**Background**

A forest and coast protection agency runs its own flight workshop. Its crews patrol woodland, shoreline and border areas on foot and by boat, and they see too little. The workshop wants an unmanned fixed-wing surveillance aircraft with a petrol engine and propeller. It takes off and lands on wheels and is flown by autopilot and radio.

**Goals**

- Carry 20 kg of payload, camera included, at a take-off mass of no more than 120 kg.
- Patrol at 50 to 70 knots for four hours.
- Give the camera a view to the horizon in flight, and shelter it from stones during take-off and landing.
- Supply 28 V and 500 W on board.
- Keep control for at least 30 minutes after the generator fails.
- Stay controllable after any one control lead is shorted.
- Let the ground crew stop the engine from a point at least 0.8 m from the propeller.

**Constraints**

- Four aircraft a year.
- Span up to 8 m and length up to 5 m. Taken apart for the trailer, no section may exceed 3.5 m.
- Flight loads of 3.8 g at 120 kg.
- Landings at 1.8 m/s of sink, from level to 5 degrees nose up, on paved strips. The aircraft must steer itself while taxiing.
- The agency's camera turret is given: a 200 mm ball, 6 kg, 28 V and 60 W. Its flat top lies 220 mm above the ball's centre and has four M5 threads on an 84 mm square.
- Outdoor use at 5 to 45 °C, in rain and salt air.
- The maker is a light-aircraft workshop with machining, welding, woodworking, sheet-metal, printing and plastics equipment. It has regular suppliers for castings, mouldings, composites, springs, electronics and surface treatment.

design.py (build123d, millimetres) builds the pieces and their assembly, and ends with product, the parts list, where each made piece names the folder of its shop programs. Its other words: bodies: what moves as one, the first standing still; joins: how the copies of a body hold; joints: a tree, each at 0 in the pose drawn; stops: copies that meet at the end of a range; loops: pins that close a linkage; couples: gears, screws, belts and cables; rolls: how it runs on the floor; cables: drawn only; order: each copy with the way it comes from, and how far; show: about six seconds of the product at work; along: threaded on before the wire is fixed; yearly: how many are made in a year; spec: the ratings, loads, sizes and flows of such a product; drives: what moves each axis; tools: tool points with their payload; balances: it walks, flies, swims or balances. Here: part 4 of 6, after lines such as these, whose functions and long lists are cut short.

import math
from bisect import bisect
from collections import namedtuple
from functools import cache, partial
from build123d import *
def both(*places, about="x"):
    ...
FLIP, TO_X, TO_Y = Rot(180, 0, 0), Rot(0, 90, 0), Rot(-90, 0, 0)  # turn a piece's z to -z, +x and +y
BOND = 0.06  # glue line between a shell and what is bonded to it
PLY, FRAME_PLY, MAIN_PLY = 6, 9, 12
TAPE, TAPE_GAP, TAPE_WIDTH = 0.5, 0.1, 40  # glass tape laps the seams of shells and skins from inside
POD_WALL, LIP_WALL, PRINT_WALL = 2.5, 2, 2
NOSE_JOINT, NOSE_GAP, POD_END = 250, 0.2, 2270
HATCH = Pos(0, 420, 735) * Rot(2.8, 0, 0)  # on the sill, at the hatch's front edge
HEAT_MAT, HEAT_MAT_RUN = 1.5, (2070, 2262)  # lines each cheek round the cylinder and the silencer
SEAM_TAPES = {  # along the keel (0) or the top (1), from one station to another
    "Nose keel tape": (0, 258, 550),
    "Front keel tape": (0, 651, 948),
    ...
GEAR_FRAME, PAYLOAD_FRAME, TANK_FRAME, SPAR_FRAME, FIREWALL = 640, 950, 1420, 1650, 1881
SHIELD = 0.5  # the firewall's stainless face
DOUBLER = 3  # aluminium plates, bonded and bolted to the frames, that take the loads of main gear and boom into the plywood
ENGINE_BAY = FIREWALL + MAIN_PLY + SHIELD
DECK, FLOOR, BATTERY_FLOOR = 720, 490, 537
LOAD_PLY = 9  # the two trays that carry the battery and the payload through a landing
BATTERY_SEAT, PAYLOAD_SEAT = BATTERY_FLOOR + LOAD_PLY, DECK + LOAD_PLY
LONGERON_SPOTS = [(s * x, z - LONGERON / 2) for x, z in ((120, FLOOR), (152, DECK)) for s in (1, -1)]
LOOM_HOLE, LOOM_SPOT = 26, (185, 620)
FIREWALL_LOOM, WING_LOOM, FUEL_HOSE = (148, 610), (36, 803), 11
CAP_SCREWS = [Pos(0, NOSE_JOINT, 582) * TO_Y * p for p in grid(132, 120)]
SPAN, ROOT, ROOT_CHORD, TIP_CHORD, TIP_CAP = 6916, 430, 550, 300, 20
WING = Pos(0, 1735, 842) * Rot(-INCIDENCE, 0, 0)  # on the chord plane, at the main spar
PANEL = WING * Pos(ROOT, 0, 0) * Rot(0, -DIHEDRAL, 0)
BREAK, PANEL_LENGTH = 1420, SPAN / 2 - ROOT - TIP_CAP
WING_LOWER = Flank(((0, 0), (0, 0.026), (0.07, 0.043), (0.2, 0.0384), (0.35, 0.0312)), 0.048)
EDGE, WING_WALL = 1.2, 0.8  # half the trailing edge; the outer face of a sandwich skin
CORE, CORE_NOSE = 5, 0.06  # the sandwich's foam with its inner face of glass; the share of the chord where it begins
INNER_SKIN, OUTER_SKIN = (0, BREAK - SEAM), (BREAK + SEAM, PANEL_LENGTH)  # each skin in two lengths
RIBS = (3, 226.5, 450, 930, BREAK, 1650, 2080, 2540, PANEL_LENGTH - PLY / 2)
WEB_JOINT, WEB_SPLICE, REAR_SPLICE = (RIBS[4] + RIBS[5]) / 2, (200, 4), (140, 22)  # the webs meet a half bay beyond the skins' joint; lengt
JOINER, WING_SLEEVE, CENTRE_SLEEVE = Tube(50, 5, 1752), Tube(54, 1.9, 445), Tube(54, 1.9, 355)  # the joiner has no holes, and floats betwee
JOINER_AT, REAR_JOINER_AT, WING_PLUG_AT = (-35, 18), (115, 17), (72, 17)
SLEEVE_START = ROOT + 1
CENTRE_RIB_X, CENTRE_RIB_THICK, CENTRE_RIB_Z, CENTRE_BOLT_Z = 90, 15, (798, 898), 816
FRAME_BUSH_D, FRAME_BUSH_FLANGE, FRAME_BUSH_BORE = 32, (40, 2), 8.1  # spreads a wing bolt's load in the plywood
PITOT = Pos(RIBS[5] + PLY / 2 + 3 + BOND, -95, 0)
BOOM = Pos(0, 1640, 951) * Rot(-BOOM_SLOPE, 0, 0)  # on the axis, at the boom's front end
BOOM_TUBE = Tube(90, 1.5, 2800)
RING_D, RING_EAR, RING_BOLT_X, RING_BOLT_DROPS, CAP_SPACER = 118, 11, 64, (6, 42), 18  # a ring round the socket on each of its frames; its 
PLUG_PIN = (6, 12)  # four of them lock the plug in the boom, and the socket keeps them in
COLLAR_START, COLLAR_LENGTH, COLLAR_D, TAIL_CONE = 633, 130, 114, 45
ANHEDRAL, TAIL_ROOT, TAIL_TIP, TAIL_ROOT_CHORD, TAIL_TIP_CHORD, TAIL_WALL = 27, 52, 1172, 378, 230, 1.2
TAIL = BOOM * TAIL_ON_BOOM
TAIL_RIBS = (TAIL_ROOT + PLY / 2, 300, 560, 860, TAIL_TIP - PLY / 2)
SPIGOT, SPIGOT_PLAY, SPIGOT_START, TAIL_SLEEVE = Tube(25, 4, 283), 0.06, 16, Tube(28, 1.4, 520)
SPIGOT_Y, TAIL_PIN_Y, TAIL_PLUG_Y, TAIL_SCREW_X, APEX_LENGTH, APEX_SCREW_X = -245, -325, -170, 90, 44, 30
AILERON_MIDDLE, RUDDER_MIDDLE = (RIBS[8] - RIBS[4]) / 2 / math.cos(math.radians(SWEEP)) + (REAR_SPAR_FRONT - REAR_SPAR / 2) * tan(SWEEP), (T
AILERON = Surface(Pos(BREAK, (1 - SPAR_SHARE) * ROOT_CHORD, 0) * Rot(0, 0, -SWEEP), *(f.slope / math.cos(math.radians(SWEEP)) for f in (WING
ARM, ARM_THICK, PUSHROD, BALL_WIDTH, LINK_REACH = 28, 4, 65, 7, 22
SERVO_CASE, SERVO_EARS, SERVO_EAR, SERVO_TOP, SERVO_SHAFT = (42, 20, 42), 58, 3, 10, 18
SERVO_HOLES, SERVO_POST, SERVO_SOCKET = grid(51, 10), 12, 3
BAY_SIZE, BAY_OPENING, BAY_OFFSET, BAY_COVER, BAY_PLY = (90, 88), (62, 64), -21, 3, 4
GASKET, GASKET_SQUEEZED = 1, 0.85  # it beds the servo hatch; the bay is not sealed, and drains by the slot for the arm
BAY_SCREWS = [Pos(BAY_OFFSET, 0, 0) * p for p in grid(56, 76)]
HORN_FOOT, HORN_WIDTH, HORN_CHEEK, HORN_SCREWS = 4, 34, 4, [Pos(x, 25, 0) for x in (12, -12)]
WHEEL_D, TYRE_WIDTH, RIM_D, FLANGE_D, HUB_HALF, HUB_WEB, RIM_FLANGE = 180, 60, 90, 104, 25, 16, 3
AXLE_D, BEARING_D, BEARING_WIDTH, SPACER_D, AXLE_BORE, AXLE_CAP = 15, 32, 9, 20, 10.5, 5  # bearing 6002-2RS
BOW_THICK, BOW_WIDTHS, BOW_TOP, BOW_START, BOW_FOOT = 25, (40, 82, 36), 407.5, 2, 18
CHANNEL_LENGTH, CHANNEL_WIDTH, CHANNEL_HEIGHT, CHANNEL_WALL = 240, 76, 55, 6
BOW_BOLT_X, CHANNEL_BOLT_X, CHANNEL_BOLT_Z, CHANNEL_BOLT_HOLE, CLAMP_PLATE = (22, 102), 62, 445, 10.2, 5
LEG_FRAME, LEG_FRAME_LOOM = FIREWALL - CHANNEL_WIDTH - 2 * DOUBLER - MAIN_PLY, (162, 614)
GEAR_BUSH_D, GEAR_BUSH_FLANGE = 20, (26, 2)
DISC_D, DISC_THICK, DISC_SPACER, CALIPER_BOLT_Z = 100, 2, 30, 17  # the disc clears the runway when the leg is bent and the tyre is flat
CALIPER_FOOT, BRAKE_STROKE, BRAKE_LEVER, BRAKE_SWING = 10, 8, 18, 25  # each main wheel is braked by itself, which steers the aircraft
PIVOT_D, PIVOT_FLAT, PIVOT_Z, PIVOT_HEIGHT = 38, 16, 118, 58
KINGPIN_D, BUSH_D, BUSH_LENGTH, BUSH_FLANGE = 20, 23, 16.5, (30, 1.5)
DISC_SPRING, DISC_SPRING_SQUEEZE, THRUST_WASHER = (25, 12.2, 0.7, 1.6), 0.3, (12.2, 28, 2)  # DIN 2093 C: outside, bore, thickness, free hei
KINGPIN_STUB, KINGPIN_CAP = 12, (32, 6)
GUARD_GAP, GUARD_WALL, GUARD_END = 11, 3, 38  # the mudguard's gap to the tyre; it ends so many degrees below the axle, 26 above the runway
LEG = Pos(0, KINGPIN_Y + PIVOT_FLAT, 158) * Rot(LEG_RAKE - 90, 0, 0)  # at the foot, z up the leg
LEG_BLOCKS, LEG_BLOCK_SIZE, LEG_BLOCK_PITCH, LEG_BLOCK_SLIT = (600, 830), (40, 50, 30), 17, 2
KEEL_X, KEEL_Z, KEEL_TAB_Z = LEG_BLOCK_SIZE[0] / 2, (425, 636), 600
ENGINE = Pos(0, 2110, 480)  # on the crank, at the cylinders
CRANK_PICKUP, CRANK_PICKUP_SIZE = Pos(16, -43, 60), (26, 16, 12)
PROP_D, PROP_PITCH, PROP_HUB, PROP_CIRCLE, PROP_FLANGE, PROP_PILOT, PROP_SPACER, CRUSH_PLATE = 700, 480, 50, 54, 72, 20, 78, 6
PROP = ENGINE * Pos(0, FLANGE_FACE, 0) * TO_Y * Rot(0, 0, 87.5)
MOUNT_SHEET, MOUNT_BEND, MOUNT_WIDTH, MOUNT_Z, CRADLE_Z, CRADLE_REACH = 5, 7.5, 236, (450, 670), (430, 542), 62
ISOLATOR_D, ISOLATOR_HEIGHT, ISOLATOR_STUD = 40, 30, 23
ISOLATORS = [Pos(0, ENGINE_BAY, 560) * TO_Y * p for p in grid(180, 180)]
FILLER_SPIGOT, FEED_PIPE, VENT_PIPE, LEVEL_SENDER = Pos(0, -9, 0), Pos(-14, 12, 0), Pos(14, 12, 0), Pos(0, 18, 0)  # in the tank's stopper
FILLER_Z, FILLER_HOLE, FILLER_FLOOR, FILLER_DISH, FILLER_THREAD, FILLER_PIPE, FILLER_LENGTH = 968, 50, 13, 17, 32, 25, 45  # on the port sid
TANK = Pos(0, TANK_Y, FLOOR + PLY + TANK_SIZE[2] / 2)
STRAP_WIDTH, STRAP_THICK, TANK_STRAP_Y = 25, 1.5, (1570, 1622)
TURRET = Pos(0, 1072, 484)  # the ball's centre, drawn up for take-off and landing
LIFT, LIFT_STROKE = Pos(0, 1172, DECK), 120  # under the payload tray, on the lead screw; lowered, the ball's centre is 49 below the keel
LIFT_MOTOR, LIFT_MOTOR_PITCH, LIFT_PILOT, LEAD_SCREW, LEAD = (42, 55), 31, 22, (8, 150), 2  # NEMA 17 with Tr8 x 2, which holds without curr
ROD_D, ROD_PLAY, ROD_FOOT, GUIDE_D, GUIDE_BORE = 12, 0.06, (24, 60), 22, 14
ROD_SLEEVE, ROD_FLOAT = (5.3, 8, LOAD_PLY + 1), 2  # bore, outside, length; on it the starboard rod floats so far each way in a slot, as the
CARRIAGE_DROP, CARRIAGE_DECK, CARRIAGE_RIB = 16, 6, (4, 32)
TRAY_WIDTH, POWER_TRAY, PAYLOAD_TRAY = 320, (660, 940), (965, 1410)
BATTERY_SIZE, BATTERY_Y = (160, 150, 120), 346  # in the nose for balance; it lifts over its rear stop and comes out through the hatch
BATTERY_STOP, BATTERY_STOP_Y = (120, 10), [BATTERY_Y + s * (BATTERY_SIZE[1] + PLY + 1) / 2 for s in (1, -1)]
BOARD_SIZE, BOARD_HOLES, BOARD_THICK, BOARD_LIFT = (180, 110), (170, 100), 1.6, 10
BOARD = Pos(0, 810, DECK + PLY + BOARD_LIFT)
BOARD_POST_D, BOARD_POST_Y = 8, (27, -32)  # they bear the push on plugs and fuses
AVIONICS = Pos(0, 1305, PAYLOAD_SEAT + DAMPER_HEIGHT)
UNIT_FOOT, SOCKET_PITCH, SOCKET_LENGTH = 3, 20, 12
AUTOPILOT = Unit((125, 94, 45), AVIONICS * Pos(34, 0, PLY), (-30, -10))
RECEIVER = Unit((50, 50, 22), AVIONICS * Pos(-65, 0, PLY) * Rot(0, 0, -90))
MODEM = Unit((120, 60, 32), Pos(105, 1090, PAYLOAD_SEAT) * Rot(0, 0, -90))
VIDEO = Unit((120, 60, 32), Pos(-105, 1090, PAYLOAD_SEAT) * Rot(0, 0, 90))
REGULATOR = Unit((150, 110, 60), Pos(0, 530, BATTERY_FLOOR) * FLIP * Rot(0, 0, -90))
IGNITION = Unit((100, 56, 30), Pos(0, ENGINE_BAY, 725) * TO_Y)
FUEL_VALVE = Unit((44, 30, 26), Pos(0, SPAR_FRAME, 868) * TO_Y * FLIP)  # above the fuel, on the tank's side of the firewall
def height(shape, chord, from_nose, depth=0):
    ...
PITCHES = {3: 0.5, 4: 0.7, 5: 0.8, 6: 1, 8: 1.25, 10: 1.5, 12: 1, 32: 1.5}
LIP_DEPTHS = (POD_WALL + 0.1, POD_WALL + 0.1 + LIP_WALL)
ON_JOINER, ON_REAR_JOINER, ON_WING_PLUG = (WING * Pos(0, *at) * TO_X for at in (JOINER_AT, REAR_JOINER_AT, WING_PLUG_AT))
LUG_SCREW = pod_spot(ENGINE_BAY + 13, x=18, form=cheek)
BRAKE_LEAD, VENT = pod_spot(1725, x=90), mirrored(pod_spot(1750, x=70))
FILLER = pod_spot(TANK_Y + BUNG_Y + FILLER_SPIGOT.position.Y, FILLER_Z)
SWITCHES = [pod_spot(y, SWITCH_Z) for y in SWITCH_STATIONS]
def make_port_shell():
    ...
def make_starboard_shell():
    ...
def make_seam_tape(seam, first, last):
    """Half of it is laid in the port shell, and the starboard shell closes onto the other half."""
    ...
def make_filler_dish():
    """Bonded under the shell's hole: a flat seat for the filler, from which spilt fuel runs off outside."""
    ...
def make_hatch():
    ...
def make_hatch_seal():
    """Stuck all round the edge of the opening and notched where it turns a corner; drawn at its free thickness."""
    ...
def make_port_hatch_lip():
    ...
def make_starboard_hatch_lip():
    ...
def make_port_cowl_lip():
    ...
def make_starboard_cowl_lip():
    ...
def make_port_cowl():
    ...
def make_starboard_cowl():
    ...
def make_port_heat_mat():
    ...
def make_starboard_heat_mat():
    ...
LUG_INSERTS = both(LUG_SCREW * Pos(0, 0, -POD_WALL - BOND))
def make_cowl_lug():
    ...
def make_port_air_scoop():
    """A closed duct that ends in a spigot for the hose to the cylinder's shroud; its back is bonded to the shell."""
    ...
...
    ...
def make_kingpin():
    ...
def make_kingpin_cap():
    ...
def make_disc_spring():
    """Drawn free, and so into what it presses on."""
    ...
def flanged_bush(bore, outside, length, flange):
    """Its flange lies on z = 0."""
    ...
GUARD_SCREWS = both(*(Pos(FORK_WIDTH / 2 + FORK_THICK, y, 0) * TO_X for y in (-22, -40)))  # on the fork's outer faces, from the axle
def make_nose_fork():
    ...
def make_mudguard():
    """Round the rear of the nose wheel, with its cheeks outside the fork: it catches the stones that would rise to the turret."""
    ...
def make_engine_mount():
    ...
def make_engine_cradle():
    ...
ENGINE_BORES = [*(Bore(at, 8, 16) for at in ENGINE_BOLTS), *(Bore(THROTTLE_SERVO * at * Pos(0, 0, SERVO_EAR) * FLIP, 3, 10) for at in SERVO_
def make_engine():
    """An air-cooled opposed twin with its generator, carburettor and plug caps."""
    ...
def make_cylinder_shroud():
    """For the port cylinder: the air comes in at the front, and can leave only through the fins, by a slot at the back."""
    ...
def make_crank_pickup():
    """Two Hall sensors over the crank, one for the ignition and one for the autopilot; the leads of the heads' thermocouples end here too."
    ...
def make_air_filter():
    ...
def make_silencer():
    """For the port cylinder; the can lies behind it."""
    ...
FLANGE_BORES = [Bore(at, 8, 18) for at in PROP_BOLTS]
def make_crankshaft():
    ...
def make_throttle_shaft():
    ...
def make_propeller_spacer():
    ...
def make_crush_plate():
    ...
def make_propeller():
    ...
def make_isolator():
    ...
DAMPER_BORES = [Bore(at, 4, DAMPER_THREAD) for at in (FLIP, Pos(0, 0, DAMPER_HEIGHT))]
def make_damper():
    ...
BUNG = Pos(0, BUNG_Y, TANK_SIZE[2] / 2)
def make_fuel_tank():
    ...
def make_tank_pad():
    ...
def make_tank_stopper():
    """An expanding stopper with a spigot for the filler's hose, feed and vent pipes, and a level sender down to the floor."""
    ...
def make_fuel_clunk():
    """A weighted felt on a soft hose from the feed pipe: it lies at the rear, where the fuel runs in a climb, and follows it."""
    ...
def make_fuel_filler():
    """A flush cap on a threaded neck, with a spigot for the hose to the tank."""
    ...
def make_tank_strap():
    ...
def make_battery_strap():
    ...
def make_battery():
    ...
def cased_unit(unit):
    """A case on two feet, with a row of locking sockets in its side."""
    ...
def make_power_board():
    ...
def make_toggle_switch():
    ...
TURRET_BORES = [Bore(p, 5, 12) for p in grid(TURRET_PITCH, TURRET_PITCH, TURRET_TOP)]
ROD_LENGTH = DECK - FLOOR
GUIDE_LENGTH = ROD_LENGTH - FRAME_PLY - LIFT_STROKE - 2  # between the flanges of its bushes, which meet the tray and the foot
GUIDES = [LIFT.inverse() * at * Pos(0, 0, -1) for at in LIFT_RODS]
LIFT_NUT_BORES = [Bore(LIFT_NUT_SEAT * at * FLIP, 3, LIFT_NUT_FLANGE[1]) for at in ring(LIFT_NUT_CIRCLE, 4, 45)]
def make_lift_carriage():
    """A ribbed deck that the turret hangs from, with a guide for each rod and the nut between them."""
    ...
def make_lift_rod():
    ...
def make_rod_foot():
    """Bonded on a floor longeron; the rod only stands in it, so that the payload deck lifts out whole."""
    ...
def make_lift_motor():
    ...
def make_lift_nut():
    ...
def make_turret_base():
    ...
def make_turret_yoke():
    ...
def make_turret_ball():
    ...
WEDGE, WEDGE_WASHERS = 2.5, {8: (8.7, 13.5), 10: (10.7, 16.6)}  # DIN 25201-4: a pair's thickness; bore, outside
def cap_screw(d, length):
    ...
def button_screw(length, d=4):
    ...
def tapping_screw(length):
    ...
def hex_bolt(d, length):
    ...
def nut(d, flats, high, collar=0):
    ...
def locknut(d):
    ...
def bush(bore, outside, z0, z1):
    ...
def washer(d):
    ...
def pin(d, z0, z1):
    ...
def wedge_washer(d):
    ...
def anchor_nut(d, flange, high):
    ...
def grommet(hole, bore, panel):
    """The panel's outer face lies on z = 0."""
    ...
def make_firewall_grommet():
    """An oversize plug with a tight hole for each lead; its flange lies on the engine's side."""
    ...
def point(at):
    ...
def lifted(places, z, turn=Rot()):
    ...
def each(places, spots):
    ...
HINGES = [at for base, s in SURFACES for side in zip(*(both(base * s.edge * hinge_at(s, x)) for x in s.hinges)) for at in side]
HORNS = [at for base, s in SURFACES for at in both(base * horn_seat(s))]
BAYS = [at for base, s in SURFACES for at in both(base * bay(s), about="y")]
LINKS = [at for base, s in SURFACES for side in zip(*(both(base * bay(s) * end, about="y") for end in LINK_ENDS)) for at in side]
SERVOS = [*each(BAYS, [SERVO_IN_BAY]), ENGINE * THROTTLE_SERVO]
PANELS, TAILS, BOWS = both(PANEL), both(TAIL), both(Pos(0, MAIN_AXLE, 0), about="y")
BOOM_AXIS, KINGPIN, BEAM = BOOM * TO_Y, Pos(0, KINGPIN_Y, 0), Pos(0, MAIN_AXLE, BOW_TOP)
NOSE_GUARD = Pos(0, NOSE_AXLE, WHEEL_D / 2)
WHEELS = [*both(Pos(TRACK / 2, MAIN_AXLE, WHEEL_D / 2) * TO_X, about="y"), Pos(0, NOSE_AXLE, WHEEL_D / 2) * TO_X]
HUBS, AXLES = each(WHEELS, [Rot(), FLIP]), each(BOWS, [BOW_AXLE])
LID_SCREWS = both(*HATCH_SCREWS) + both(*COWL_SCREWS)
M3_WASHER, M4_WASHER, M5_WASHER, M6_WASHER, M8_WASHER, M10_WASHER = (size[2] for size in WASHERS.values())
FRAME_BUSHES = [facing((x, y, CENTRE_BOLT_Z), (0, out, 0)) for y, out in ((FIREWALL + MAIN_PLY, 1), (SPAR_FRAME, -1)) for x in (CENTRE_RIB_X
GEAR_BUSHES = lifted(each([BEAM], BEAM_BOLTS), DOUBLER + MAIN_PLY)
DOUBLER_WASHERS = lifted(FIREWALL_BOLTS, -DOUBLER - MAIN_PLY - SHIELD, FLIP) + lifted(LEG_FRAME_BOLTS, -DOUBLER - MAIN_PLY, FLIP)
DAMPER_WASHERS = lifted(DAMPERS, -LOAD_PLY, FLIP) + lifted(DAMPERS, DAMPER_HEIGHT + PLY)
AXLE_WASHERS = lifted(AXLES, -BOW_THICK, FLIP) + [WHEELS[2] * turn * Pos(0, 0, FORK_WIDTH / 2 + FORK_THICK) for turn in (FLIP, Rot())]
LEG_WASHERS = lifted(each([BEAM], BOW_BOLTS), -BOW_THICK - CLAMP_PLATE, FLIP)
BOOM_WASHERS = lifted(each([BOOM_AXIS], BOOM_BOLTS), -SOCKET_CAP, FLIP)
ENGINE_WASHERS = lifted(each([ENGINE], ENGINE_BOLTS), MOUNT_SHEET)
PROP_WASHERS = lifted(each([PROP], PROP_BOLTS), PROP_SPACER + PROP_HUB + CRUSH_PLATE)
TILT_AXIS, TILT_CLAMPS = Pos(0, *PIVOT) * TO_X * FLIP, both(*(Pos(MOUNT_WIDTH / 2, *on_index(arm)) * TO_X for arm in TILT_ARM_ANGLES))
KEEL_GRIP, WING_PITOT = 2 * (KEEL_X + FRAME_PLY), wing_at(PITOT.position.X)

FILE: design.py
UNITS = {"Autopilot": AUTOPILOT, "Satellite receiver": RECEIVER, "Radio modem": MODEM, "Video transmitter": VIDEO, "Regulator": REGULATOR}  # bolted to trays
UNIT_WASHERS = [at for unit in UNITS.values() for at in lifted(feet(unit), -UNIT_FOOT - (PLY if unit in (AUTOPILOT, RECEIVER) else LOAD_PLY), FLIP)]
BAY_FRAMES = [at * Pos(0, 0, wall + BOND) for at, wall in zip(BAYS, (WING_WALL, WING_WALL, TAIL_WALL, TAIL_WALL))]
CONNECTORS = [*(at for place in (PANEL * Pos(0, *WING_PLUG_AT), TAIL * Pos(TAIL_ROOT, TAIL_PLUG_Y, 0)) for at in both(place * TO_X * FLIP)), *each([BOOM_AXIS], BOOM_CONNECTORS)]  # wings, tails, boom
TURRET_WASHERS = [TURRET * b.at * Pos(0, 0, CARRIAGE_DECK) for b in TURRET_BORES]
ROD_WASHERS = [at * Pos(0, 0, z) for at, z in zip(LIFT_RODS, (LOAD_PLY, ROD_SLEEVE[2]))]
LIFT_NUT_WASHERS = [LIFT * b.at * Pos(0, 0, CARRIAGE_DECK) for b in LIFT_NUT_BORES]
REAR_TANK_SEAT, FIREWALL_GROMMETS = Pos(0, FIREWALL, TANK.position.Z) * TO_Y * FLIP, both(Pos(FIREWALL_LOOM[0], ENGINE_BAY, FIREWALL_LOOM[1]) * TO_Y)
AT = {
    "Floor longeron": [Pos(x, GEAR_FRAME, z) for x, z in LONGERON_SPOTS[:2]],
    "Deck longeron": [Pos(x, GEAR_FRAME, z) for x, z in LONGERON_SPOTS[2:]],
    "Keel plate": both(Pos(KEEL_X + FRAME_PLY / 2, 0, 0)),
    "Centre rib": both(Pos(CENTRE_RIB_X, 0, 0)),
    "Frame bush": FRAME_BUSHES,
    "Rib washer": lifted(FRAME_BUSHES, FRAME_BUSH_FLANGE[1]),
    "Rib bolt": lifted(FRAME_BUSHES, FRAME_BUSH_FLANGE[1] + M8_WASHER),
    "Lid screw": LID_SCREWS,
    "Anchor nut": lifted(LID_SCREWS, -LIP_DEPTHS[1] - 0.12, FLIP),
    "Lug screw": both(LUG_SCREW),
    "Threaded insert": [*CAP_SCREWS, *LUG_INSERTS],
    "Nose cap screw": lifted(CAP_SCREWS, PLY),
    "Toggle switch": lifted(SWITCHES, -POD_WALL - 0.3),
    "Switch nut": SWITCHES,
    "Tray screw": [*TRAY_SCREWS[POWER_TRAY], *TRAY_SCREWS[PAYLOAD_TRAY]],
    "Standoff": lifted(BOARD_BOLTS, -BOARD_LIFT),
    "Standoff screw": lifted(BOARD_BOLTS, -BOARD_LIFT - PLY, FLIP),
    "Board screw": lifted(BOARD_BOLTS, BOARD_THICK),
    "Board post": [BOARD * Pos(0, y, -BOARD_LIFT) for y in BOARD_POST_Y],
    "Damper": DAMPERS,
    "Damper washer": DAMPER_WASHERS,
    "Deck screw": lifted(DAMPER_WASHERS[:len(DAMPERS)], M4_WASHER),
    "Damper screw": lifted(DAMPER_WASHERS[len(DAMPERS):], M4_WASHER),
    "Firewall screw": feet(IGNITION),
    "Valve screw": feet(FUEL_VALVE),
    "Lead grommet": both(BRAKE_LEAD),
    "Unit screw": [at for unit in UNITS.values() for at in feet(unit)],
    "Unit washer": UNIT_WASHERS,
    "Unit nut": lifted(UNIT_WASHERS, M3_WASHER),
    "Turret washer": TURRET_WASHERS,
    "Turret screw": lifted(TURRET_WASHERS, M5_WASHER),
    "Guide bush": each(each([LIFT], GUIDES), [Pos(), Pos(0, 0, -GUIDE_LENGTH) * FLIP]),
    "Rod foot": lifted(LIFT_RODS, -ROD_LENGTH),
    "Rod sleeve": LIFT_RODS[1:],
    "Rod washer": ROD_WASHERS,
    "Rod screw": lifted(ROD_WASHERS, M5_WASHER),
    "Lift motor screw": LIFT_MOTOR_SCREWS,
    "Lift nut washer": LIFT_NUT_WASHERS,
    "Lift nut screw": lifted(LIFT_NUT_WASHERS, M3_WASHER),
    "Battery stop": [Pos(0, y, BATTERY_SEAT) for y in BATTERY_STOP_Y],
    "Tank pad": [REAR_TANK_SEAT * Pos(0, 0, MAIN_PLY), Pos(0, TANK_FRAME, TANK.position.Z) * TO_Y],
    "Gate washer": GATE_SCREWS,
    "Gate screw": lifted(GATE_SCREWS, M4_WASHER),
    "Gate nut": lifted(GATE_SCREWS, -2 * FRAME_PLY, FLIP),
    "Filler nut": lifted([FILLER], -FILLER_DISH, FLIP),
    "Tank strap": [Pos(0, y, 0) for y in TANK_STRAP_Y],
    "Centre sleeve": both(ON_JOINER * Pos(0, 0, ROOT - 1 - CENTRE_SLEEVE.length), about="y"),
    "Wing sleeve": both(ON_JOINER * Pos(0, 0, SLEEVE_START), about="y"),
    "Rear sleeve": both(ON_REAR_JOINER * Pos(0, 0, SLEEVE_START), about="y"),
    "Joiner screw": both(*JOINER_SCREWS),
    "Inner upper skin": [PANELS[0], PANELS[1] * Pos(-INNER_SKIN[1], 0, 0)],
    "Spar": both(PANEL, about="y"),
    **{f"Wing rib {k + 1}": both(PANEL * Pos(x, 0, 0)) for k, x in enumerate(RIBS)},
    **{f"Nose rib {k + 1}": both(PANEL * Pos(RIBS[k], 0, 0)) for k in (1, 2)},
    "Spar root": both(PANEL * ON_SPAR_ROOT, about="y"),
    "Inner yoke": both(PANEL * Pos(YOKE_X[0], 0, 0)),
    "Outer yoke": both(PANEL * Pos(YOKE_X[2], 0, 0)),
    "Yoke bolt": both(*(PANEL * ON_SPAR_ROOT * b.at for b in SPAR_ROOT_BORES)),
    "Web splice": [at for side in zip(*(both(PANEL * Pos(0, s * ((PLY + WEB_SPLICE[1]) / 2 + BOND), 0), about="y") for s in (1, -1))) for at in side],
    "Rear splice": both(PANEL * ON_REAR_SPAR, about="z"),
    "Web doubler": both(PANEL * Pos(sum(WEB_LAP) / 2, (PLY + FRAME_PLY) / 2, spar_middle(0))),
    "Rear spar": both(PANEL * INNER_SPAR.edge),
    "Aileron spar": both(PANEL * AILERON.edge * Pos(AILERON_MIDDLE, 0, 0)),
    "Aileron": both(PANEL * AILERON.edge),
    "Wing tip": both(PANEL * Pos(PANEL_LENGTH, 0, 0)),
    "Pitot probe": [PANEL * PITOT * Pos(0, 0, -height(WING_LOWER, WING_PITOT[1], PITOT.position.Y - WING_PITOT[0]))],
    "Panel connector": CONNECTORS,
    "Horn screw": lifted(each(HORNS, HORN_SCREWS), -HORN_FOOT, FLIP),
    "Bay frame": BAY_FRAMES,
    "Bay nut": lifted(each(BAY_FRAMES, BAY_SCREWS), BAY_PLY),
    "Bay screw": lifted(each(BAYS, BAY_SCREWS), -GASKET_SQUEEZED - BAY_COVER, FLIP),
    "Bay gasket": lifted(BAYS, -GASKET),
    "Servo screw": lifted(each(SERVOS[:4], SERVO_HOLES), SERVO_EAR),
    "Throttle screw": lifted(each(SERVOS[4:], SERVO_HOLES), 0, FLIP),
    "Pushrod": [at * Pos(PUSHROD / 2 + 20, 0, 0) * TO_X for at in LINKS[::2]],
    "Pushrod nut": each(LINKS, [Pos(LINK_REACH, 0, 0) * TO_X]),
    "Link screw": [at * Pos(0, 0, BALL_WIDTH / 2 + cheek) for at, cheek in zip(LINKS, (0, HORN_CHEEK) * len(HORNS))],
    "Link nut": [at * Pos(0, 0, -BALL_WIDTH / 2 - thick) * FLIP for at, thick in zip(LINKS, (ARM_THICK, HORN_CHEEK) * len(HORNS))],
    "Boom washer": BOOM_WASHERS,
    "Cap spacer": both(Pos(RING_BOLT_X, SPAR_FRAME, CAP_SPACER_Z)),
    "Socket screw": SOCKET_SCREWS,
    "Plug pin": lifted(each([BOOM_AXIS], PLUG_PINS), -PLUG_PIN[1]),
    "Boom bolt": lifted(BOOM_WASHERS, WEDGE),
    "Apex screw": each([BOOM], APEX_SCREWS),
    "Tail spigot": both(TAIL * Pos(SPIGOT_START, SPIGOT_Y, 0) * TO_X, about="y"),
    "Tail sleeve": both(TAIL * Pos(TAIL_ROOT, SPIGOT_Y, 0) * TO_X, about="y"),
    "Tail tube": both(TAIL * Pos(TAIL_RIBS[1] - PLY / 2, TAIL_PLUG_Y, 0) * TO_X, about="y"),
    "Tail pin": both(TAIL * Pos(TAIL_ROOT - 14, TAIL_PIN_Y, 0) * TO_X),
    "Tail root": both(TAIL, about="z"),
    "Tail tip": both(TAIL * Pos(TAIL_TIP, 0, 0), about="z"),
    **{f"Tail rib {k + 1}": both(TAIL * Pos(x, 0, 0)) for k, x in enumerate(TAIL_RIBS)},
    "Tail spar": both(TAIL * Pos(RUDDER_MIDDLE, 0, 0)),
    "Tail screw": both(TAIL * TAIL_SCREW),
    "Leg washer": LEG_WASHERS,
    "Leg bolt": lifted(LEG_WASHERS, WEDGE),
    "Gear bush": GEAR_BUSHES,
    "Doubler bolt": FIREWALL_BOLTS + LEG_FRAME_BOLTS,
    "Doubler washer": DOUBLER_WASHERS,
    "Doubler nut": lifted(DOUBLER_WASHERS, M6_WASHER),
    "Beam washer": lifted(GEAR_BUSHES, GEAR_BUSH_FLANGE[1]),
    "Beam bolt": lifted(GEAR_BUSHES, GEAR_BUSH_FLANGE[1] + M10_WASHER),
    "Beam nut": lifted(each([BEAM], BEAM_BOLTS), -CHANNEL_WALL, FLIP),
    "Bearing": lifted(HUBS, SEAT),
    "Main hub bolt": lifted(each(WHEELS[:2], HUB_BOLTS), -HUB_WEB - DISC_SPACER - DISC_THICK, FLIP),
    "Nose hub bolt": lifted(each(WHEELS[2:], HUB_BOLTS), -HUB_WEB, FLIP),
    "Hub nut": lifted(each(WHEELS, HUB_BOLTS), HUB_WEB),
    "Disc spacer": lifted(each(WHEELS[:2], HUB_BOLTS), -HUB_WEB, FLIP),
    "Brake disc": lifted(WHEELS[:2], -HUB_WEB - DISC_SPACER, FLIP),
    "Axle cap": lifted(WHEELS[:2], HUB_WEB),
    "Main axle bolt": lifted(WHEELS[:2], HUB_WEB + AXLE_CAP),
    "Axle washer": AXLE_WASHERS,
    "Nose axle bolt": lifted(AXLE_WASHERS[3:], M10_WASHER),
    "Axle nut": lifted(AXLE_WASHERS[:3], M10_WASHER),
    "Brake actuator": each(BOWS, [BOW_KNEE]),
    "Brake rod": each(BOWS, [BOW_KNEE * BRAKE_ROD]),
    "Brake lever": each(AXLES, [BRAKE_PIVOT]),
    "Brake screw": each(BOWS, CALIPER_SCREWS + KNEE_SCREWS),
    "Leg block": ON_LEG_BLOCKS,
    "Keel washer": KEEL_BOLTS + lifted(KEEL_BOLTS, -KEEL_GRIP, FLIP),
    "Keel bolt": lifted(KEEL_BOLTS, M6_WASHER),
    "Keel nut": lifted(KEEL_BOLTS, -KEEL_GRIP - M6_WASHER, FLIP),
    "Pinch bolt": PINCH_BOLTS,
    "Pinch nut": lifted(PINCH_BOLTS, -LEG_BLOCK_SIZE[0], FLIP),
    "Kingpin bush": [KINGPIN * Pos(0, 0, PIVOT_Z + PIVOT_HEIGHT), KINGPIN * Pos(0, 0, PIVOT_Z) * FLIP],
    "Disc spring": [KINGPIN * Pos(0, 0, SPRING_SEAT - DISC_SPRING_SQUEEZE), KINGPIN * Pos(0, 0, KINGPIN_TOP + DISC_SPRING_SQUEEZE) * FLIP],
    "Kingpin screw": [KINGPIN * Pos(0, 0, KINGPIN_TOP + KINGPIN_CAP[1])],
    "Guard screw": lifted(each([NOSE_GUARD], GUARD_SCREWS), GUARD_WALL),
    "Isolator": ISOLATORS,
    "Firewall nut": lifted(ISOLATORS, -MAIN_PLY - SHIELD, FLIP),
    "Mount washer": lifted(ISOLATORS, ISOLATOR_HEIGHT + MOUNT_SHEET),
    "Mount nut": lifted(ISOLATORS, ISOLATOR_HEIGHT + MOUNT_SHEET + M8_WASHER),
    "Clamp washer": TILT_CLAMPS,
    "Clamp bolt": lifted(TILT_CLAMPS, M8_WASHER),
    "Clamp nut": lifted(TILT_CLAMPS, -2 * MOUNT_SHEET, FLIP),
    "Engine washer": ENGINE_WASHERS,
    "Engine bolt": lifted(ENGINE_WASHERS, WEDGE),
    "Propeller washer": PROP_WASHERS,
    "Propeller bolt": lifted(PROP_WASHERS, WEDGE),
}

if __name__ == "__main__":
    assembly = Compound(children=[
        Pos() * make_port_shell(),  # Port shell-1
        Pos() * make_starboard_shell(),  # Starboard shell-1
        Pos() * make_seam_tape(*SEAM_TAPES["Nose keel tape"]),  # Nose keel tape-1
        Pos() * make_seam_tape(*SEAM_TAPES["Front keel tape"]),  # Front keel tape-1
        Pos() * make_seam_tape(*SEAM_TAPES["Rear keel tape"]),  # Rear keel tape-1
        Pos() * make_seam_tape(*SEAM_TAPES["Nose roof tape"]),  # Nose roof tape-1
        Pos() * make_seam_tape(*SEAM_TAPES["Hump roof tape"]),  # Hump roof tape-1
        Pos() * make_seam_tape(*SEAM_TAPES["Rear roof tape"]),  # Rear roof tape-1
        Pos() * make_nose_cap(),  # Nose cap-1
        HATCH * make_hatch(),  # Hatch-1
        HATCH * make_hatch_seal(),  # Hatch seal-1
        HATCH * make_port_hatch_lip(),  # Port hatch lip-1
        HATCH * make_starboard_hatch_lip(),  # Starboard hatch lip-1
        Pos() * make_port_cowl(),  # Port cowl-1
        Pos() * make_starboard_cowl(),  # Starboard cowl-1
        Pos() * make_port_heat_mat(),  # Port heat mat-1
        Pos() * make_starboard_heat_mat(),  # Starboard heat mat-1
        Pos() * make_port_cowl_lip(),  # Port cowl lip-1
        Pos() * make_starboard_cowl_lip(),  # Starboard cowl lip-1
        Pos() * make_cowl_lug(),  # Cowl lug-1
        Pos() * make_port_air_scoop(),  # Port air scoop-1
        Pos() * make_starboard_air_scoop(),  # Starboard air scoop-1
        *[at * button_screw(12) for at in AT["Lid screw"]],  # Lid screw
        *[at * anchor_nut(4, 10, 6) for at in AT["Anchor nut"]],  # Anchor nut
        *[at * button_screw(8) for at in AT["Lug screw"]],  # Lug screw
        *[at * bush(4, 5, -6, 0) for at in AT["Threaded insert"]],  # Threaded insert
        *[at * button_screw(12) for at in AT["Nose cap screw"]],  # Nose cap screw
        *[at * grommet(8, 5, POD_WALL) for at in AT["Lead grommet"]],  # Lead grommet
        VENT * grommet(10, 7, POD_WALL),  # Vent grommet-1
        FIREWALL_GROMMETS[0] * make_firewall_grommet(),  # Firewall grommet-1
        FIREWALL_GROMMETS[1] * grommet(LOOM_HOLE, FUEL_HOSE, MAIN_PLY + SHIELD),  # Hose grommet-1
        Pos(0, NOSE_JOINT, 0) * make_nose_frame(),  # Nose frame-1
        Pos(0, GEAR_FRAME, 0) * make_nose_gear_frame(),  # Nose gear frame-1
        Pos(0, PAYLOAD_FRAME, 0) * make_payload_frame(),  # Payload frame-1
        Pos(0, TANK_FRAME, 0) * make_tank_frame(),  # Tank frame-1
        Pos(0, SPAR_FRAME, 0) * make_spar_frame(),  # Spar frame-1
        Pos(0, LEG_FRAME, 0) * make_leg_frame(),  # Leg frame-1
        Pos(0, FIREWALL, 0) * make_firewall(),  # Firewall-1
        Pos(0, ENGINE_BAY - SHIELD, 0) * make_firewall_shield(),  # Firewall shield-1
        Pos(0, LEG_FRAME + MAIN_PLY, 0) * make_leg_doubler(),  # Leg doubler-1
        Pos(0, FIREWALL - DOUBLER, 0) * make_firewall_doubler(),  # Firewall doubler-1
        *[at * cap_screw(6, 25) for at in AT["Doubler bolt"]],  # Doubler bolt
        *[at * washer(6) for at in DOUBLER_WASHERS],  # Doubler washer
        *[at * locknut(6) for at in AT["Doubler nut"]],  # Doubler nut
        *[at * make_floor_longeron() for at in AT["Floor longeron"]],  # Floor longeron
        *[at * make_deck_longeron() for at in AT["Deck longeron"]],  # Deck longeron
        Pos(0, 0, BATTERY_FLOOR) * make_battery_tray(),  # Battery tray-1
        *[at * make_battery_stop() for at in AT["Battery stop"]],  # Battery stop
        Pos(0, 0, FLOOR) * make_tank_floor(),  # Tank floor-1
        Pos(0, 0, DECK) * make_power_tray(),  # Power tray-1
        Pos(0, 0, DECK) * make_payload_tray(),  # Payload tray-1
        Pos(0, 0, AVIONICS.position.Z) * make_avionics_tray(),  # Avionics tray-1
        *[at * tapping_screw(19) for at in AT["Tray screw"]],  # Tray screw
        # Wing
        *[at * make_centre_rib() for at in AT["Centre rib"]],  # Centre rib

        *[at * make_frame_bush() for at in FRAME_BUSHES],  # Frame bush
        *[at * washer(8) for at in AT["Rib washer"]],  # Rib washer
        *[at * cap_screw(8, 35) for at in AT["Rib bolt"]],  # Rib bolt
        *[at * make_centre_sleeve() for at in AT["Centre sleeve"]],  # Centre sleeve
        ON_JOINER * make_wing_joiner(),  # Wing joiner-1
        ON_REAR_JOINER * make_rear_joiner(),  # Rear joiner-1
        *[at * button_screw(25, 5) for at in AT["Joiner screw"]],  # Joiner screw
        WING * make_port_front_fairing(),  # Port front fairing-1
        WING * make_port_rear_fairing(),  # Port rear fairing-1
        WING * make_starboard_front_fairing(),  # Starboard front fairing-1
        WING * make_starboard_rear_fairing(),  # Starboard rear fairing-1
        WING * make_port_root_seal(),  # Port root seal-1
        WING * make_starboard_root_seal(),  # Starboard root seal-1
        *[at * make_inner_upper_skin() for at in AT["Inner upper skin"]],  # Inner upper skin
        PANELS[0] * make_port_inner_lower_skin(),  # Port inner lower skin-1
        PANELS[0] * make_port_outer_upper_skin(),  # Port outer upper skin-1
        PANELS[0] * make_port_outer_lower_skin(),  # Port outer lower skin-1
        PANELS[1] * make_starboard_inner_lower_skin(),  # Starboard inner lower skin-1
        PANELS[1] * make_starboard_outer_upper_skin(),  # Starboard outer upper skin-1
        PANELS[1] * make_starboard_outer_lower_skin(),  # Starboard outer lower skin-1
        PANELS[0] * make_port_nose_tape(),  # Port nose tape-1
        PANELS[1] * make_starboard_nose_tape(),  # Starboard nose tape-1
        PANELS[0] * make_port_core("upper front core"),  # Port upper front core-1
        PANELS[0] * make_port_core("upper rear core"),  # Port upper rear core-1
        PANELS[0] * make_port_core("lower front core"),  # Port lower front core-1
        PANELS[0] * make_port_core("lower rear core"),  # Port lower rear core-1
        PANELS[1] * make_starboard_core("upper front core"),  # Starboard upper front core-1
        PANELS[1] * make_starboard_core("upper rear core"),  # Starboard upper rear core-1
        PANELS[1] * make_starboard_core("lower front core"),  # Starboard lower front core-1
        PANELS[1] * make_starboard_core("lower rear core"),  # Starboard lower rear core-1
        *[at * make_edge_filler() for at in AT["Rear spar"]],  # Edge filler
        *[at * make_upper_spar_cap() for at in AT["Spar"]],  # Upper spar cap
        *[at * make_lower_spar_cap() for at in AT["Spar"]],  # Lower spar cap
        *[at * make_inner_spar_web() for at in AT["Spar"]],  # Inner spar web
        *[at * make_outer_spar_web() for at in AT["Spar"]],  # Outer spar web
        *[at * make_web_doubler() for at in AT["Web doubler"]],  # Web doubler
        *[at * make_web_splice() for at in AT["Web splice"]],  # Web splice
        *[at * make_spar_root() for at in AT["Spar root"]],  # Spar root
        *[at * make_sleeve_yoke(0) for at in AT["Inner yoke"]],  # Inner yoke
        *[at * make_sleeve_yoke(2) for at in AT["Outer yoke"]],  # Outer yoke
        *[at * cap_screw(6, 16) for at in AT["Yoke bolt"]],  # Yoke bolt
        *[at * make_nose_rib(1) for at in AT["Nose rib 2"]],  # Nose rib 2
        *[at * make_nose_rib(2) for at in AT["Nose rib 3"]],  # Nose rib 3
        *[at * make_wing_rib(0) for at in AT["Wing rib 1"]],  # Wing rib 1
        *[at * make_wing_rib(1) for at in AT["Wing rib 2"]],  # Wing rib 2
        *[at * make_wing_rib(2) for at in AT["Wing rib 3"]],  # Wing rib 3
        *[at * make_wing_rib(3) for at in AT["Wing rib 4"]],  # Wing rib 4
        *[at * make_wing_rib(4) for at in AT["Wing rib 5"]],  # Wing rib 5
        *[at * make_wing_rib(5) for at in AT["Wing rib 6"]],  # Wing rib 6
        *[at * make_wing_rib(6) for at in AT["Wing rib 7"]],  # Wing rib 7
        *[at * make_wing_rib(7) for at in AT["Wing rib 8"]],  # Wing rib 8
        *[at * make_wing_rib(8) for at in AT["Wing rib 9"]],  # Wing rib 9
        *[at * make_wing_sleeve() for at in AT["Wing sleeve"]],  # Wing sleeve
        *[at * make_rear_sleeve() for at in AT["Rear sleeve"]],  # Rear sleeve
        *[at * make_rear_spar() for at in AT["Rear spar"]],  # Rear spar
        *[at * make_aileron_spar() for at in AT["Aileron spar"]],  # Aileron spar
        *[at * make_rear_splice() for at in AT["Rear splice"]],  # Rear splice
        AT["Wing tip"][0] * make_port_wing_tip(),  # Port wing tip-1
        AT["Wing tip"][1] * make_starboard_wing_tip(),  # Starboard wing tip-1
        AT["Aileron"][0] * make_port_aileron(),  # Port aileron-1
        AT["Aileron"][1] * make_starboard_aileron(),  # Starboard aileron-1
        AT["Pitot probe"][0] * make_pitot_probe(),  # Pitot probe-1
        *[at * make_panel_connector() for at in CONNECTORS],  # Panel connector
        *[at * make_root_plug() for at in CONNECTORS],  # Root plug
        # Boom and tail
        BOOM_AXIS * make_boom_socket(),  # Boom socket-1
        BOOM_AXIS * make_socket_cap(),  # Socket cap-1
        *[at * make_boom_ring() for at in BOOM_RINGS],  # Boom ring
        *[at * make_cap_spacer() for at in AT["Cap spacer"]],  # Cap spacer
        *[at * cap_screw(6, 35) for at in SOCKET_SCREWS],  # Socket screw
        BOOM_AXIS * make_boom(),  # Boom-1
        BOOM_AXIS * make_boom_plug(),  # Boom plug-1
        *[at * pin(PLUG_PIN[0], 0, PLUG_PIN[1]) for at in AT["Plug pin"]],  # Plug pin
        *[at * wedge_washer(8) for at in AT["Boom washer"]],  # Boom washer
        *[at * cap_screw(8, 25) for at in AT["Boom bolt"]],  # Boom bolt
        BOOM_AXIS * Pos(0, 0, COLLAR_START) * make_boom_collar(),  # Boom collar-1
        BOOM * APEX_AT * make_apex_fitting(),  # Apex fitting-1
        *[at * cap_screw(5, 45) for at in AT["Apex screw"]],  # Apex screw
        BOOM_AXIS * Pos(0, 0, BOOM_TUBE.length) * make_tail_cone(),  # Tail cone-1
        *[at * make_tail_spigot() for at in AT["Tail spigot"]],  # Tail spigot
        *[at * make_tail_root() for at in AT["Tail root"]],  # Tail root
        *[at * pin(8, 0, 30) for at in AT["Tail pin"]],  # Tail pin
        TAILS[0] * make_port_upper_tail_skin(),  # Port upper tail skin-1
        TAILS[0] * make_port_lower_tail_skin(),  # Port lower tail skin-1
        TAILS[1] * make_starboard_upper_tail_skin(),  # Starboard upper tail skin-1
        TAILS[1] * make_starboard_lower_tail_skin(),  # Starboard lower tail skin-1
        *[at * make_tail_nose_tape() for at in AT["Tail root"]],  # Tail nose tape
        *[at * make_tail_rib(0) for at in AT["Tail rib 1"]],  # Tail rib 1
        *[at * make_tail_rib(1) for at in AT["Tail rib 2"]],  # Tail rib 2
        *[at * make_tail_rib(2) for at in AT["Tail rib 3"]],  # Tail rib 3
        *[at * make_tail_rib(3) for at in AT["Tail rib 4"]],  # Tail rib 4
        *[at * make_tail_rib(4) for at in AT["Tail rib 5"]],  # Tail rib 5
        *[at * make_tail_sleeve() for at in AT["Tail sleeve"]],  # Tail sleeve
        *[at * make_tail_tube() for at in AT["Tail tube"]],  # Tail tube
        *[at * make_tail_spar() for at in AT["Tail spar"]],  # Tail spar
        *[at * make_tail_tip() for at in AT["Tail tip"]],  # Tail tip
        *[at * cap_screw(4, 8) for at in AT["Tail screw"]],  # Tail screw
        TAILS[0] * make_port_ruddervator(),  # Port ruddervator-1
        TAILS[1] * make_starboard_ruddervator(),  # Starboard ruddervator-1
        # Controls
        *[at * make_hinge_fork() for at in HINGES],  # Hinge fork
        *[at * make_hinge_eye() for at in HINGES],  # Hinge eye
        *[at * make_control_horn() for at in HORNS],  # Control horn
        *[at * tapping_screw(16) for at in AT["Horn screw"]],  # Horn screw
        *[at * make_bay_frame() for at in AT["Bay frame"]],  # Bay frame
        *[at * make_bay_gasket() for at in AT["Bay gasket"]],  # Bay gasket
        *[at * make_servo_hatch() for at in BAYS],  # Servo hatch
        *[at * button_screw(16) for at in AT["Bay screw"]],  # Bay screw
        *[at * anchor_nut(4, 10, 6) for at in AT["Bay nut"]],  # Bay nut
        *[at * make_servo_case() for at in SERVOS[:4]],  # Surface servo
        *[at * make_servo_arm() for at in SERVOS[:4]],  # Servo arm
        SERVOS[4] * make_servo_case(),  # Rotary servo-1
        SERVOS[4] * make_servo_shaft(),  # Servo shaft-1
        *[at * tapping_screw(13) for at in AT["Servo screw"]],  # Servo screw
        *[at * cap_screw(3, 10) for at in AT["Throttle screw"]],  # Throttle screw
        *[at * make_link_ball() for at in LINKS],  # Link ball
        *[at * make_link_body() for at in LINKS],  # Link body
        *[at * pin(4, -40, 0) for at in AT["Pushrod"]],  # Pushrod
        *[at * nut(4, 7, 3.2) for at in AT["Pushrod nut"]],  # Pushrod nut
        *[at * cap_screw(3, 20) for at in AT["Link screw"]],  # Link screw
        *[at * locknut(3) for at in AT["Link nut"]],  # Link nut
        # Landing gear
        BEAM * make_gear_beam(),  # Gear beam-1
        *[at * make_main_leg() for at in BOWS],  # Main leg
        BEAM * Pos(0, 0, -BOW_THICK - CLAMP_PLATE) * make_clamp_plate(),  # Clamp plate-1
        BEAM * Pos(0, 0, CHANNEL_WALL) * make_nut_bar(),  # Nut bar-1
        *[at * wedge_washer(10) for at in AT["Leg washer"]],  # Leg washer
        *[at * hex_bolt(10, 50) for at in AT["Leg bolt"]],  # Leg bolt
        *[at * make_gear_bush() for at in GEAR_BUSHES],  # Gear bush
        *[at * washer(10) for at in AT["Beam washer"]],  # Beam washer
        *[at * hex_bolt(10, 40) for at in AT["Beam bolt"]],  # Beam bolt
        *[at * locknut(10) for at in AT["Beam nut"]],  # Beam nut
        *[at * make_main_axle() for at in AXLES],  # Main axle
        *[at * make_hub_half() for at in HUBS],  # Hub half
        *[at * make_hub_ring() for at in WHEELS],  # Hub ring
        *[at * make_tyre() for at in WHEELS],  # Tyre
        *[at * make_inner_tube() for at in WHEELS],  # Inner tube
        *[at * bush(AXLE_D, 20.4, 0, BEARING_WIDTH) for at in AT["Bearing"]],  # Bearing inner ring
        *[at * bush(20.4, BEARING_D, 0, BEARING_WIDTH) for at in AT["Bearing"]],  # Bearing outer ring
        *[at * make_bearing_spacer() for at in WHEELS],  # Bearing spacer
        *[at * cap_screw(5, 75) for at in AT["Main hub bolt"]],  # Main hub bolt
        *[at * cap_screw(5, 40) for at in AT["Nose hub bolt"]],  # Nose hub bolt
        *[at * locknut(5) for at in AT["Hub nut"]],  # Hub nut
        *[at * bush(5.3, 10, 0, DISC_SPACER) for at in AT["Disc spacer"]],  # Disc spacer
        *[at * make_brake_disc() for at in AT["Brake disc"]],  # Brake disc
        *[at * make_brake_caliper() for at in AXLES],  # Brake caliper
        *[at * make_brake_lever() for at in AT["Brake lever"]],  # Brake lever
        *[at * make_brake_actuator() for at in AT["Brake actuator"]],  # Brake actuator
        *[at * pin(5, -24, BRAKE_STROKE + 4) for at in AT["Brake rod"]],  # Brake rod
        *[at * cap_screw(5, 35) for at in AT["Brake screw"]],  # Brake screw
        *[at * make_axle_cap() for at in AT["Axle cap"]],  # Axle cap
        *[at * hex_bolt(10, 130) for at in AT["Main axle bolt"]],  # Main axle bolt
        AT["Nose axle bolt"][0] * hex_bolt(10, 110),  # Nose axle bolt-1
        *[at * washer(10) for at in AT["Axle washer"]],  # Axle washer
        *[at * locknut(10) for at in AT["Axle nut"]],  # Axle nut
        *[at * make_keel_plate() for at in AT["Keel plate"]],  # Keel plate
        *[at * make_leg_block() for at in AT["Leg block"]],  # Leg block
        *[at * washer(6) for at in AT["Keel washer"]],  # Keel washer
        *[at * cap_screw(6, 70) for at in AT["Keel bolt"]],  # Keel bolt
        *[at * locknut(6) for at in AT["Keel nut"]],  # Keel nut
        *[at * cap_screw(5, 50) for at in PINCH_BOLTS],  # Pinch bolt
        *[at * locknut(5) for at in AT["Pinch nut"]],  # Pinch nut
        LEG * make_nose_leg(),  # Nose leg-1
        KINGPIN * make_pivot_housing(),  # Pivot housing-1
        *[at * flanged_bush(KINGPIN_D, BUSH_D, BUSH_LENGTH, BUSH_FLANGE) for at in AT["Kingpin bush"]],  # Kingpin bush
        KINGPIN * make_kingpin(),  # Kingpin-1
        KINGPIN * Pos(0, 0, WHEEL_D / 2) * make_nose_fork(),  # Nose fork-1
        NOSE_GUARD * make_mudguard(),  # Mudguard-1
        *[at * button_screw(8) for at in AT["Guard screw"]],  # Guard screw
        KINGPIN * Pos(0, 0, SPRING_SEAT) * bush(*THRUST_WASHER[:2], -THRUST_WASHER[2], 0),  # Thrust washer-1
        *[at * make_disc_spring() for at in AT["Disc spring"]],  # Disc spring
        KINGPIN * Pos(0, 0, KINGPIN_TOP) * make_kingpin_cap(),  # Kingpin cap-1
        AT["Kingpin screw"][0] * cap_screw(6, 16),  # Kingpin screw-1
        WHEELS[2] * make_nose_axle(),  # Nose axle-1
        *[at * make_fork_spacer() for at in HUBS[4:]],  # Fork spacer
        # Power plant
        *[at * make_isolator() for at in ISOLATORS],  # Isolator
        *[at * anchor_nut(8, 22, 10) for at in AT["Firewall nut"]],  # Firewall nut
        Pos() * make_engine_mount(),  # Engine mount-1
        *[at * washer(8) for at in AT["Mount washer"]],  # Mount washer
        *[at * locknut(8) for at in AT["Mount nut"]],  # Mount nut
        Pos() * make_engine_cradle(),  # Engine cradle-1
        *[at * washer(8) for at in AT["Clamp washer"]],  # Clamp washer
        *[at * cap_screw(8, 25) for at in AT["Clamp bolt"]],  # Clamp bolt
        *[at * locknut(8) for at in AT["Clamp nut"]],  # Clamp nut
        ENGINE * make_engine(),  # Engine-1
        ENGINE * make_air_filter(),  # Air filter-1
        *[at * make_silencer() for at in both(ENGINE, about="z")],  # Silencer
        *[at * make_cylinder_shroud() for at in both(ENGINE, about="z")],  # Cylinder shroud
        ENGINE * CRANK_PICKUP * make_crank_pickup(),  # Crank pickup-1
        SERVOS[4] * make_throttle_shaft(),  # Throttle shaft-1
        *[at * wedge_washer(8) for at in AT["Engine washer"]],  # Engine washer
        *[at * cap_screw(8, 20) for at in AT["Engine bolt"]],  # Engine bolt
        PROP * make_crankshaft(),  # Crankshaft-1
        PROP * make_propeller_spacer(),  # Propeller spacer-1
        PROP * Pos(0, 0, PROP_SPACER + PROP_HUB / 2) * make_propeller(),  # Propeller-1
        PROP * Pos(0, 0, PROP_SPACER + PROP_HUB) * make_crush_plate(),  # Crush plate-1
        *[at * wedge_washer(8) for at in AT["Propeller washer"]],  # Propeller washer
        *[at * cap_screw(8, 150) for at in AT["Propeller bolt"]],  # Propeller bolt
        TANK * make_fuel_tank(),  # Fuel tank-1
        TANK * BUNG * make_tank_stopper(),  # Tank stopper-1
        TANK * BUNG * FEED_PIPE * make_fuel_clunk(),  # Fuel clunk-1
        FILLER * make_filler_dish(),  # Filler dish-1
        FILLER * make_fuel_filler(),  # Fuel filler-1
        AT["Filler nut"][0] * nut(FILLER_THREAD, 36, 6),  # Filler nut-1
        REAR_TANK_SEAT * make_tank_stop(),  # Tank stop-1
        Pos(0, TANK_FRAME, TANK.position.Z) * make_tank_gate(),  # Tank gate-1
        *[at * washer(4) for at in GATE_SCREWS],  # Gate washer
        *[at * cap_screw(4, 25) for at in AT["Gate screw"]],  # Gate screw
        *[at * anchor_nut(4, 10, 6) for at in AT["Gate nut"]],  # Gate nut
        *[at * make_tank_pad() for at in AT["Tank pad"]],  # Tank pad
        *[at * make_tank_strap() for at in AT["Tank strap"]],  # Tank strap
        # Equipment
        Pos(0, BATTERY_Y, BATTERY_SEAT) * make_battery(),  # Battery-1
        Pos(0, BATTERY_Y + 20, 0) * make_battery_strap(),  # Battery strap-1
        BOARD * make_power_board(),  # Power board-1
        *[at * nut(3, 5.5, BOARD_LIFT) for at in AT["Standoff"]],  # Standoff
        *[at * cap_screw(3, 10) for at in AT["Standoff screw"]],  # Standoff screw
        *[at * cap_screw(3, 6) for at in AT["Board screw"]],  # Board screw
        *[at * pin(BOARD_POST_D, 0, BOARD_LIFT) for at in AT["Board post"]],  # Board post
        *[at * make_toggle_switch() for at in AT["Toggle switch"]],  # Toggle switch
        *[at * nut(12, 14, 2.5) for at in AT["Switch nut"]],  # Switch nut
        *[at * make_damper() for at in DAMPERS],  # Damper
        *[at * washer(4) for at in AT["Damper washer"]],  # Damper washer
        *[at * cap_screw(4, 14) for at in AT["Deck screw"]],  # Deck screw
        *[at * cap_screw(4, 10) for at in AT["Damper screw"]],  # Damper screw
        AUTOPILOT.at * cased_unit(AUTOPILOT),  # Autopilot-1
        RECEIVER.at * cased_unit(RECEIVER),  # Satellite receiver-1
        MODEM.at * cased_unit(MODEM),  # Radio modem-1
        VIDEO.at * cased_unit(VIDEO),  # Video transmitter-1
        REGULATOR.at * cased_unit(REGULATOR),  # Regulator-1
        IGNITION.at * cased_unit(IGNITION),  # Ignition unit-1
        FUEL_VALVE.at * cased_unit(FUEL_VALVE),  # Fuel valve-1
        *[at * tapping_screw(13) for at in AT["Firewall screw"]],  # Firewall screw
        *[at * tapping_screw(13) for at in AT["Valve screw"]],  # Valve screw
        *[at * cap_screw(3, 20) for at in AT["Unit screw"]],  # Unit screw
        *[at * washer(3) for at in AT["Unit washer"]],  # Unit washer
        *[at * locknut(3) for at in AT["Unit nut"]],  # Unit nut
        LIFT * Pos(0, 0, LOAD_PLY) * make_lift_motor(),  # Lift motor-1
        LIFT * Pos(0, 0, LOAD_PLY) * pin(LEAD_SCREW[0], -LEAD_SCREW[1], 9.8),  # Lead screw-1
        LIFT * make_lift_nut(),  # Lift nut-1
        *[at * cap_screw(3, 12) for at in LIFT_MOTOR_SCREWS],  # Lift motor screw
        *[at * washer(3) for at in LIFT_NUT_WASHERS],  # Lift nut washer
        *[at * cap_screw(3, 10) for at in AT["Lift nut screw"]],  # Lift nut screw
        *[at * make_lift_rod() for at in LIFT_RODS],  # Lift rod
        *[at * bush(*ROD_SLEEVE[:2], 0, ROD_SLEEVE[2]) for at in AT["Rod sleeve"]],  # Rod sleeve
        *[at * washer(5) for at in AT["Rod washer"]],  # Rod washer
        *[at * cap_screw(5, 20) for at in AT["Rod screw"]],  # Rod screw
        *[at * make_rod_foot() for at in AT["Rod foot"]],  # Rod foot
        LIFT * make_lift_carriage(),  # Lift carriage-1
        *[at * flanged_bush(ROD_D, GUIDE_BORE, 12, (20, 1)) for at in AT["Guide bush"]],  # Guide bush
        TURRET * make_turret_base(),  # Turret base-1
        TURRET * make_turret_yoke(),  # Turret yoke-1
        TURRET * make_turret_ball(),  # Turret ball-1
        *[at * washer(5) for at in TURRET_WASHERS],  # Turret washer
        *[at * cap_screw(5, 16) for at in AT["Turret screw"]],  # Turret screw
    ])


# ======== Pieces

TAN, GREY, PALE, WHITE = "#cdb28c paint", "#8b9099 paint", "#d5d6d8 paint", "white paint"
ALUMINIUM, DURAL, STEEL = "aluminium 6061-T6", "aluminium 7075-T6", "structural steel S355"
SIDES = ("Port", "Starboard")
FRAMES = ["Nose frame", "Nose gear frame", "Payload frame", "Tank frame", "Spar frame", "Leg frame", "Firewall"]
WING_RIBS, PANEL_RIBS = [f"Wing rib {k + 1}" for k in range(len(RIBS))], [f"Tail rib {k + 1}" for k in range(len(TAIL_RIBS))]
NOSE_RIBS = ["Nose rib 2", "Nose rib 3"]


def sided(*names):
    return [f"{side} {name}" for name in names for side in SIDES]


def made(material, finish, *names):
    return {name: {"folder": name.lower().replace(" ", "_"), "material": material, "finish": finish} for name in names}


def standard(designation, *names):
    return {name: {"bought": designation} for name in names}


def bought(designation, material, finish, grams, *threads):
    return {"bought": designation, "material": material, "finish": finish, "grams": grams, **({"threads": list(threads)} if threads else {})}


def glass_tape(length):
    return {**bought(f"glass tape {TAPE_WIDTH} x {TAPE}, wetted with epoxy, {length:.0f} long", "fabric", "white fabric", round(0.034 * length)), "flexible": True}


def foam_core(name, way):
    return bought(f"rigid PVC core foam {CORE} mm, 60 kg/m3, lined with glass cloth and epoxy, kit-cut as the {name.lower()}", "foam", "#d8d2a8 foam", round(550e-6 * core_field(way).area))


def thread(at, d, length, male=False):
    return {"male": male, "d": d, "pitch": PITCHES[d], "from": point(at), "to": point(at * Pos(0, 0, -length))}


def tapped(bores):
    return [thread(b.at, b.d, b.depth) for b in bores]


ENGINE_NAME = "two-stroke opposed twin petrol motor 288 cc 17.6 kW 6500 rpm with 500 W generator, carburettor, air filter, silencers, cooling shrouds and crank pickup"
SERVO_NAME = "brushless servo 28 V 1.5 A, 4 N m, 300:1 metal gears, position sensor, sealed, with locking socket"
TURRET_NAME = "two-axis day and thermal camera turret 200 mm 28 V 60 W, direct-drive motors, encoders and slip ring"
LIFT_NAME = "NEMA 17 stepper motor 28 V 1 A, 0.4 N m, with driver, encoder, Tr8 x 2 lead screw 150 and flange nut"
BEARING_NAME = "ball bearing 6002-2RS, 15 x 32 x 9, sealed and greased"
CALIPER_NAME, PULLER_NAME = f"cable-operated disc brake caliper for a {DISC_D} disc, with return spring", "linear servo actuator for a brake cable, geared motor 28 V 1 A, 150 N, 8 mm stroke, with position sensor"
HINGE_NAME = "aluminium pin hinge with 5 mm knurled legs and a 3 mm stainless pin"
TYRE_NAME = "pneumatic tyre 180 x 60, 4 ply, for a split 90 rim, with inner tube and bent valve, 5 bar"
PIECES = {
    **made("ABS", TAN, "Inner upper skin", *sided("shell", "inner lower skin", "outer upper skin", "outer lower skin")),
    **made("ABS", GREY, "Hatch", *sided("upper tail skin", "lower tail skin")),
    **made("ABS", "white plastic", *sided("hatch lip")),
    **made("PC", TAN, *sided("cowl")),
    **made("PC", "white plastic", *sided("cowl lip")),
    **made("PA12", PALE, "Nose cap"),
    **made("PA12", TAN, *sided("air scoop", "front fairing", "rear fairing", "wing tip"), "Servo hatch", "Filler dish"),
    **made("PA12", GREY, "Boom collar", "Tail cone", "Tail root", "Tail tip"),
    **made("PA12", "white plastic", "Cowl lug", "Control horn", "Lift carriage", "Mudguard"),
    **made("plywood", "plywood", *FRAMES[:-1], *WING_RIBS, *PANEL_RIBS, "Battery tray", "Battery stop", "Tank floor", "Power tray", "Payload tray", "Avionics tray", "Keel plate", "Inner spar web", "Outer spar web", "Web doubler", "Bay frame"),
    **made("plywood", "plywood", *NOSE_RIBS, "Web splice", "Rear splice", "Tank gate", "Tank stop", "Rod foot"),
    **made("plywood", PALE, "Firewall"),
    **made("spruce", "spruce", "Floor longeron", "Deck longeron", "Rear spar", "Aileron spar", "Tail spar"),
    **made("cedar", TAN, *sided("aileron")),
    **made("cedar", GREY, *sided("ruddervator")),
    **made(DURAL, "#9bb07a paint", "Upper spar cap", "Lower spar cap"),
    **made(DURAL, "aluminium", "Wing joiner", "Tail spigot", "Main axle", "Axle cap", "Nose axle", "Propeller spacer", "Crush plate", "Clamp plate"),
    **made(DURAL, "aluminium", "Centre sleeve", "Rear joiner", "Inner yoke", "Outer yoke", "Gear beam", "Nut bar", "Leg doubler", "Firewall doubler", "Boom ring", "Socket cap"),
    **made(DURAL, WHITE, "Main leg"),
    **made(ALUMINIUM, GREY, "Boom"),
    **made(ALUMINIUM, "aluminium", "Centre rib", "Wing sleeve", "Rear sleeve", "Boom socket", "Cap spacer", "Boom plug", "Apex fitting", "Tail sleeve", "Tail tube", "Leg block", "Hub half", "Bearing spacer", "Fork spacer"),
    **made(ALUMINIUM, "aluminium", "Spar root", "Frame bush", "Gear bush", "Hub ring", "Lift rod"),
    **made("aluminium 5052-H32", "aluminium", "Engine mount", "Engine cradle"),
    **made("alloy steel 42CrMo4", WHITE, "Nose leg", "Pivot housing", "Kingpin", "Nose fork"),
    **made(STEEL, WHITE, "Kingpin cap"),
    **made("stainless steel 420", "stainless steel", "Brake disc"),
    **made("stainless steel 304", "stainless steel", "Firewall shield"),
    **made("rubber EPDM", "black rubber", "Bay gasket"),
    **made("HDPE", "white plastic", "Fuel tank"),
    **made("FR4", "green plastic", "Power board"),
    "Engine": bought(ENGINE_NAME, "aluminium", "aluminium", 8400, *tapped(ENGINE_BORES)),
    "Air filter": bought(ENGINE_NAME, "steel", "black paint", 300),
    "Silencer": bought(ENGINE_NAME, "stainless steel", "stainless steel", 650),
    "Cylinder shroud": bought(ENGINE_NAME, "aluminium", "aluminium", 110),
    "Crank pickup": bought(ENGINE_NAME, "aluminium", "black paint", 25),
    "Crankshaft": bought(ENGINE_NAME, "steel", "steel", 830, *tapped(FLANGE_BORES)),
    "Throttle shaft": bought(ENGINE_NAME, "brass", "brass", 20),
    "Propeller": bought("two-blade pusher propeller 700 x 480, laminated beech, six holes on 54", "beech", "#6b4a2c paint", 650),
    "Isolator": bought("rubber buffer mount 40 x 30 M8, two studs 23 mm, chloroprene", "steel", "black rubber", 93, *(thread(at, 8, ISOLATOR_STUD, True) for at in (Pos(), Pos(0, 0, ISOLATOR_HEIGHT) * FLIP))),
    "Damper": bought("silicone gel buffer mount 18 x 18 M4, two tapped holes, 4 N/mm", "steel", "black rubber", 10, *tapped(DAMPER_BORES)),
    "Tank stopper": bought("expanding tank stopper 50 with filler spigot, vent pipe with roll-over valve, feed pipe and level sender 5 V, petrol-proof", "rubber NBR", "black rubber", 140),  # its plates and pipes are metal
    "Fuel clunk": {**bought("felt fuel clunk 20 x 35 on 430 mm of soft petrol hose 9 x 5.6", "rubber FKM", "black rubber", 55), "flexible": True},
    "Fuel filler": bought("flush fuel filler M32 x 1.5 with sealed cap and 25 mm spigot", "aluminium", "aluminium", 55, thread(Pos(0, 0, -FILLER_FLOOR), FILLER_THREAD, FILLER_DISH + 9 - FILLER_FLOOR, True)),
    "Filler nut": bought("locknut M32 x 1.5, 36 across flats", "aluminium", "aluminium", 6, thread(FLIP, FILLER_THREAD, 6)),
    **{name: {**bought(f"self-adhesive heat shield mat, aluminised glass cloth {HEAT_MAT} mm, cut for the {name.split()[0].lower()} side", "fabric", "aluminium", 70), "flexible": True} for name in sided("heat mat")},
    **{name: glass_tape(last - first) for name, (_, first, last) in SEAM_TAPES.items()},
    **dict.fromkeys(sided("nose tape"), glass_tape(RIBS[-1] - RIBS[0] - PLY - 2)),
    **{name: foam_core(name, way) for field, (_, way) in CORE_FIELDS.items() for name in sided(field)},
    "Edge filler": bought(f"wedge of extruded polystyrene foam 32 kg/m3, wire-cut, {INNER_SPAR_LENGTH:.0f} long", "foam", "blue foam", 60),
    "Tail nose tape": glass_tape(TAIL_RIBS[-1] - TAIL_RIBS[0] - PLY - 2),
    "Hatch seal": bought("self-adhesive closed-cell EPDM foam strip 2.5 x 3", "foam", "black foam", 5),
    **dict.fromkeys(sided("root seal"), bought("self-adhesive closed-cell EPDM foam strip 6 x 6, beige", "foam", "#cdb28c foam", 8)),
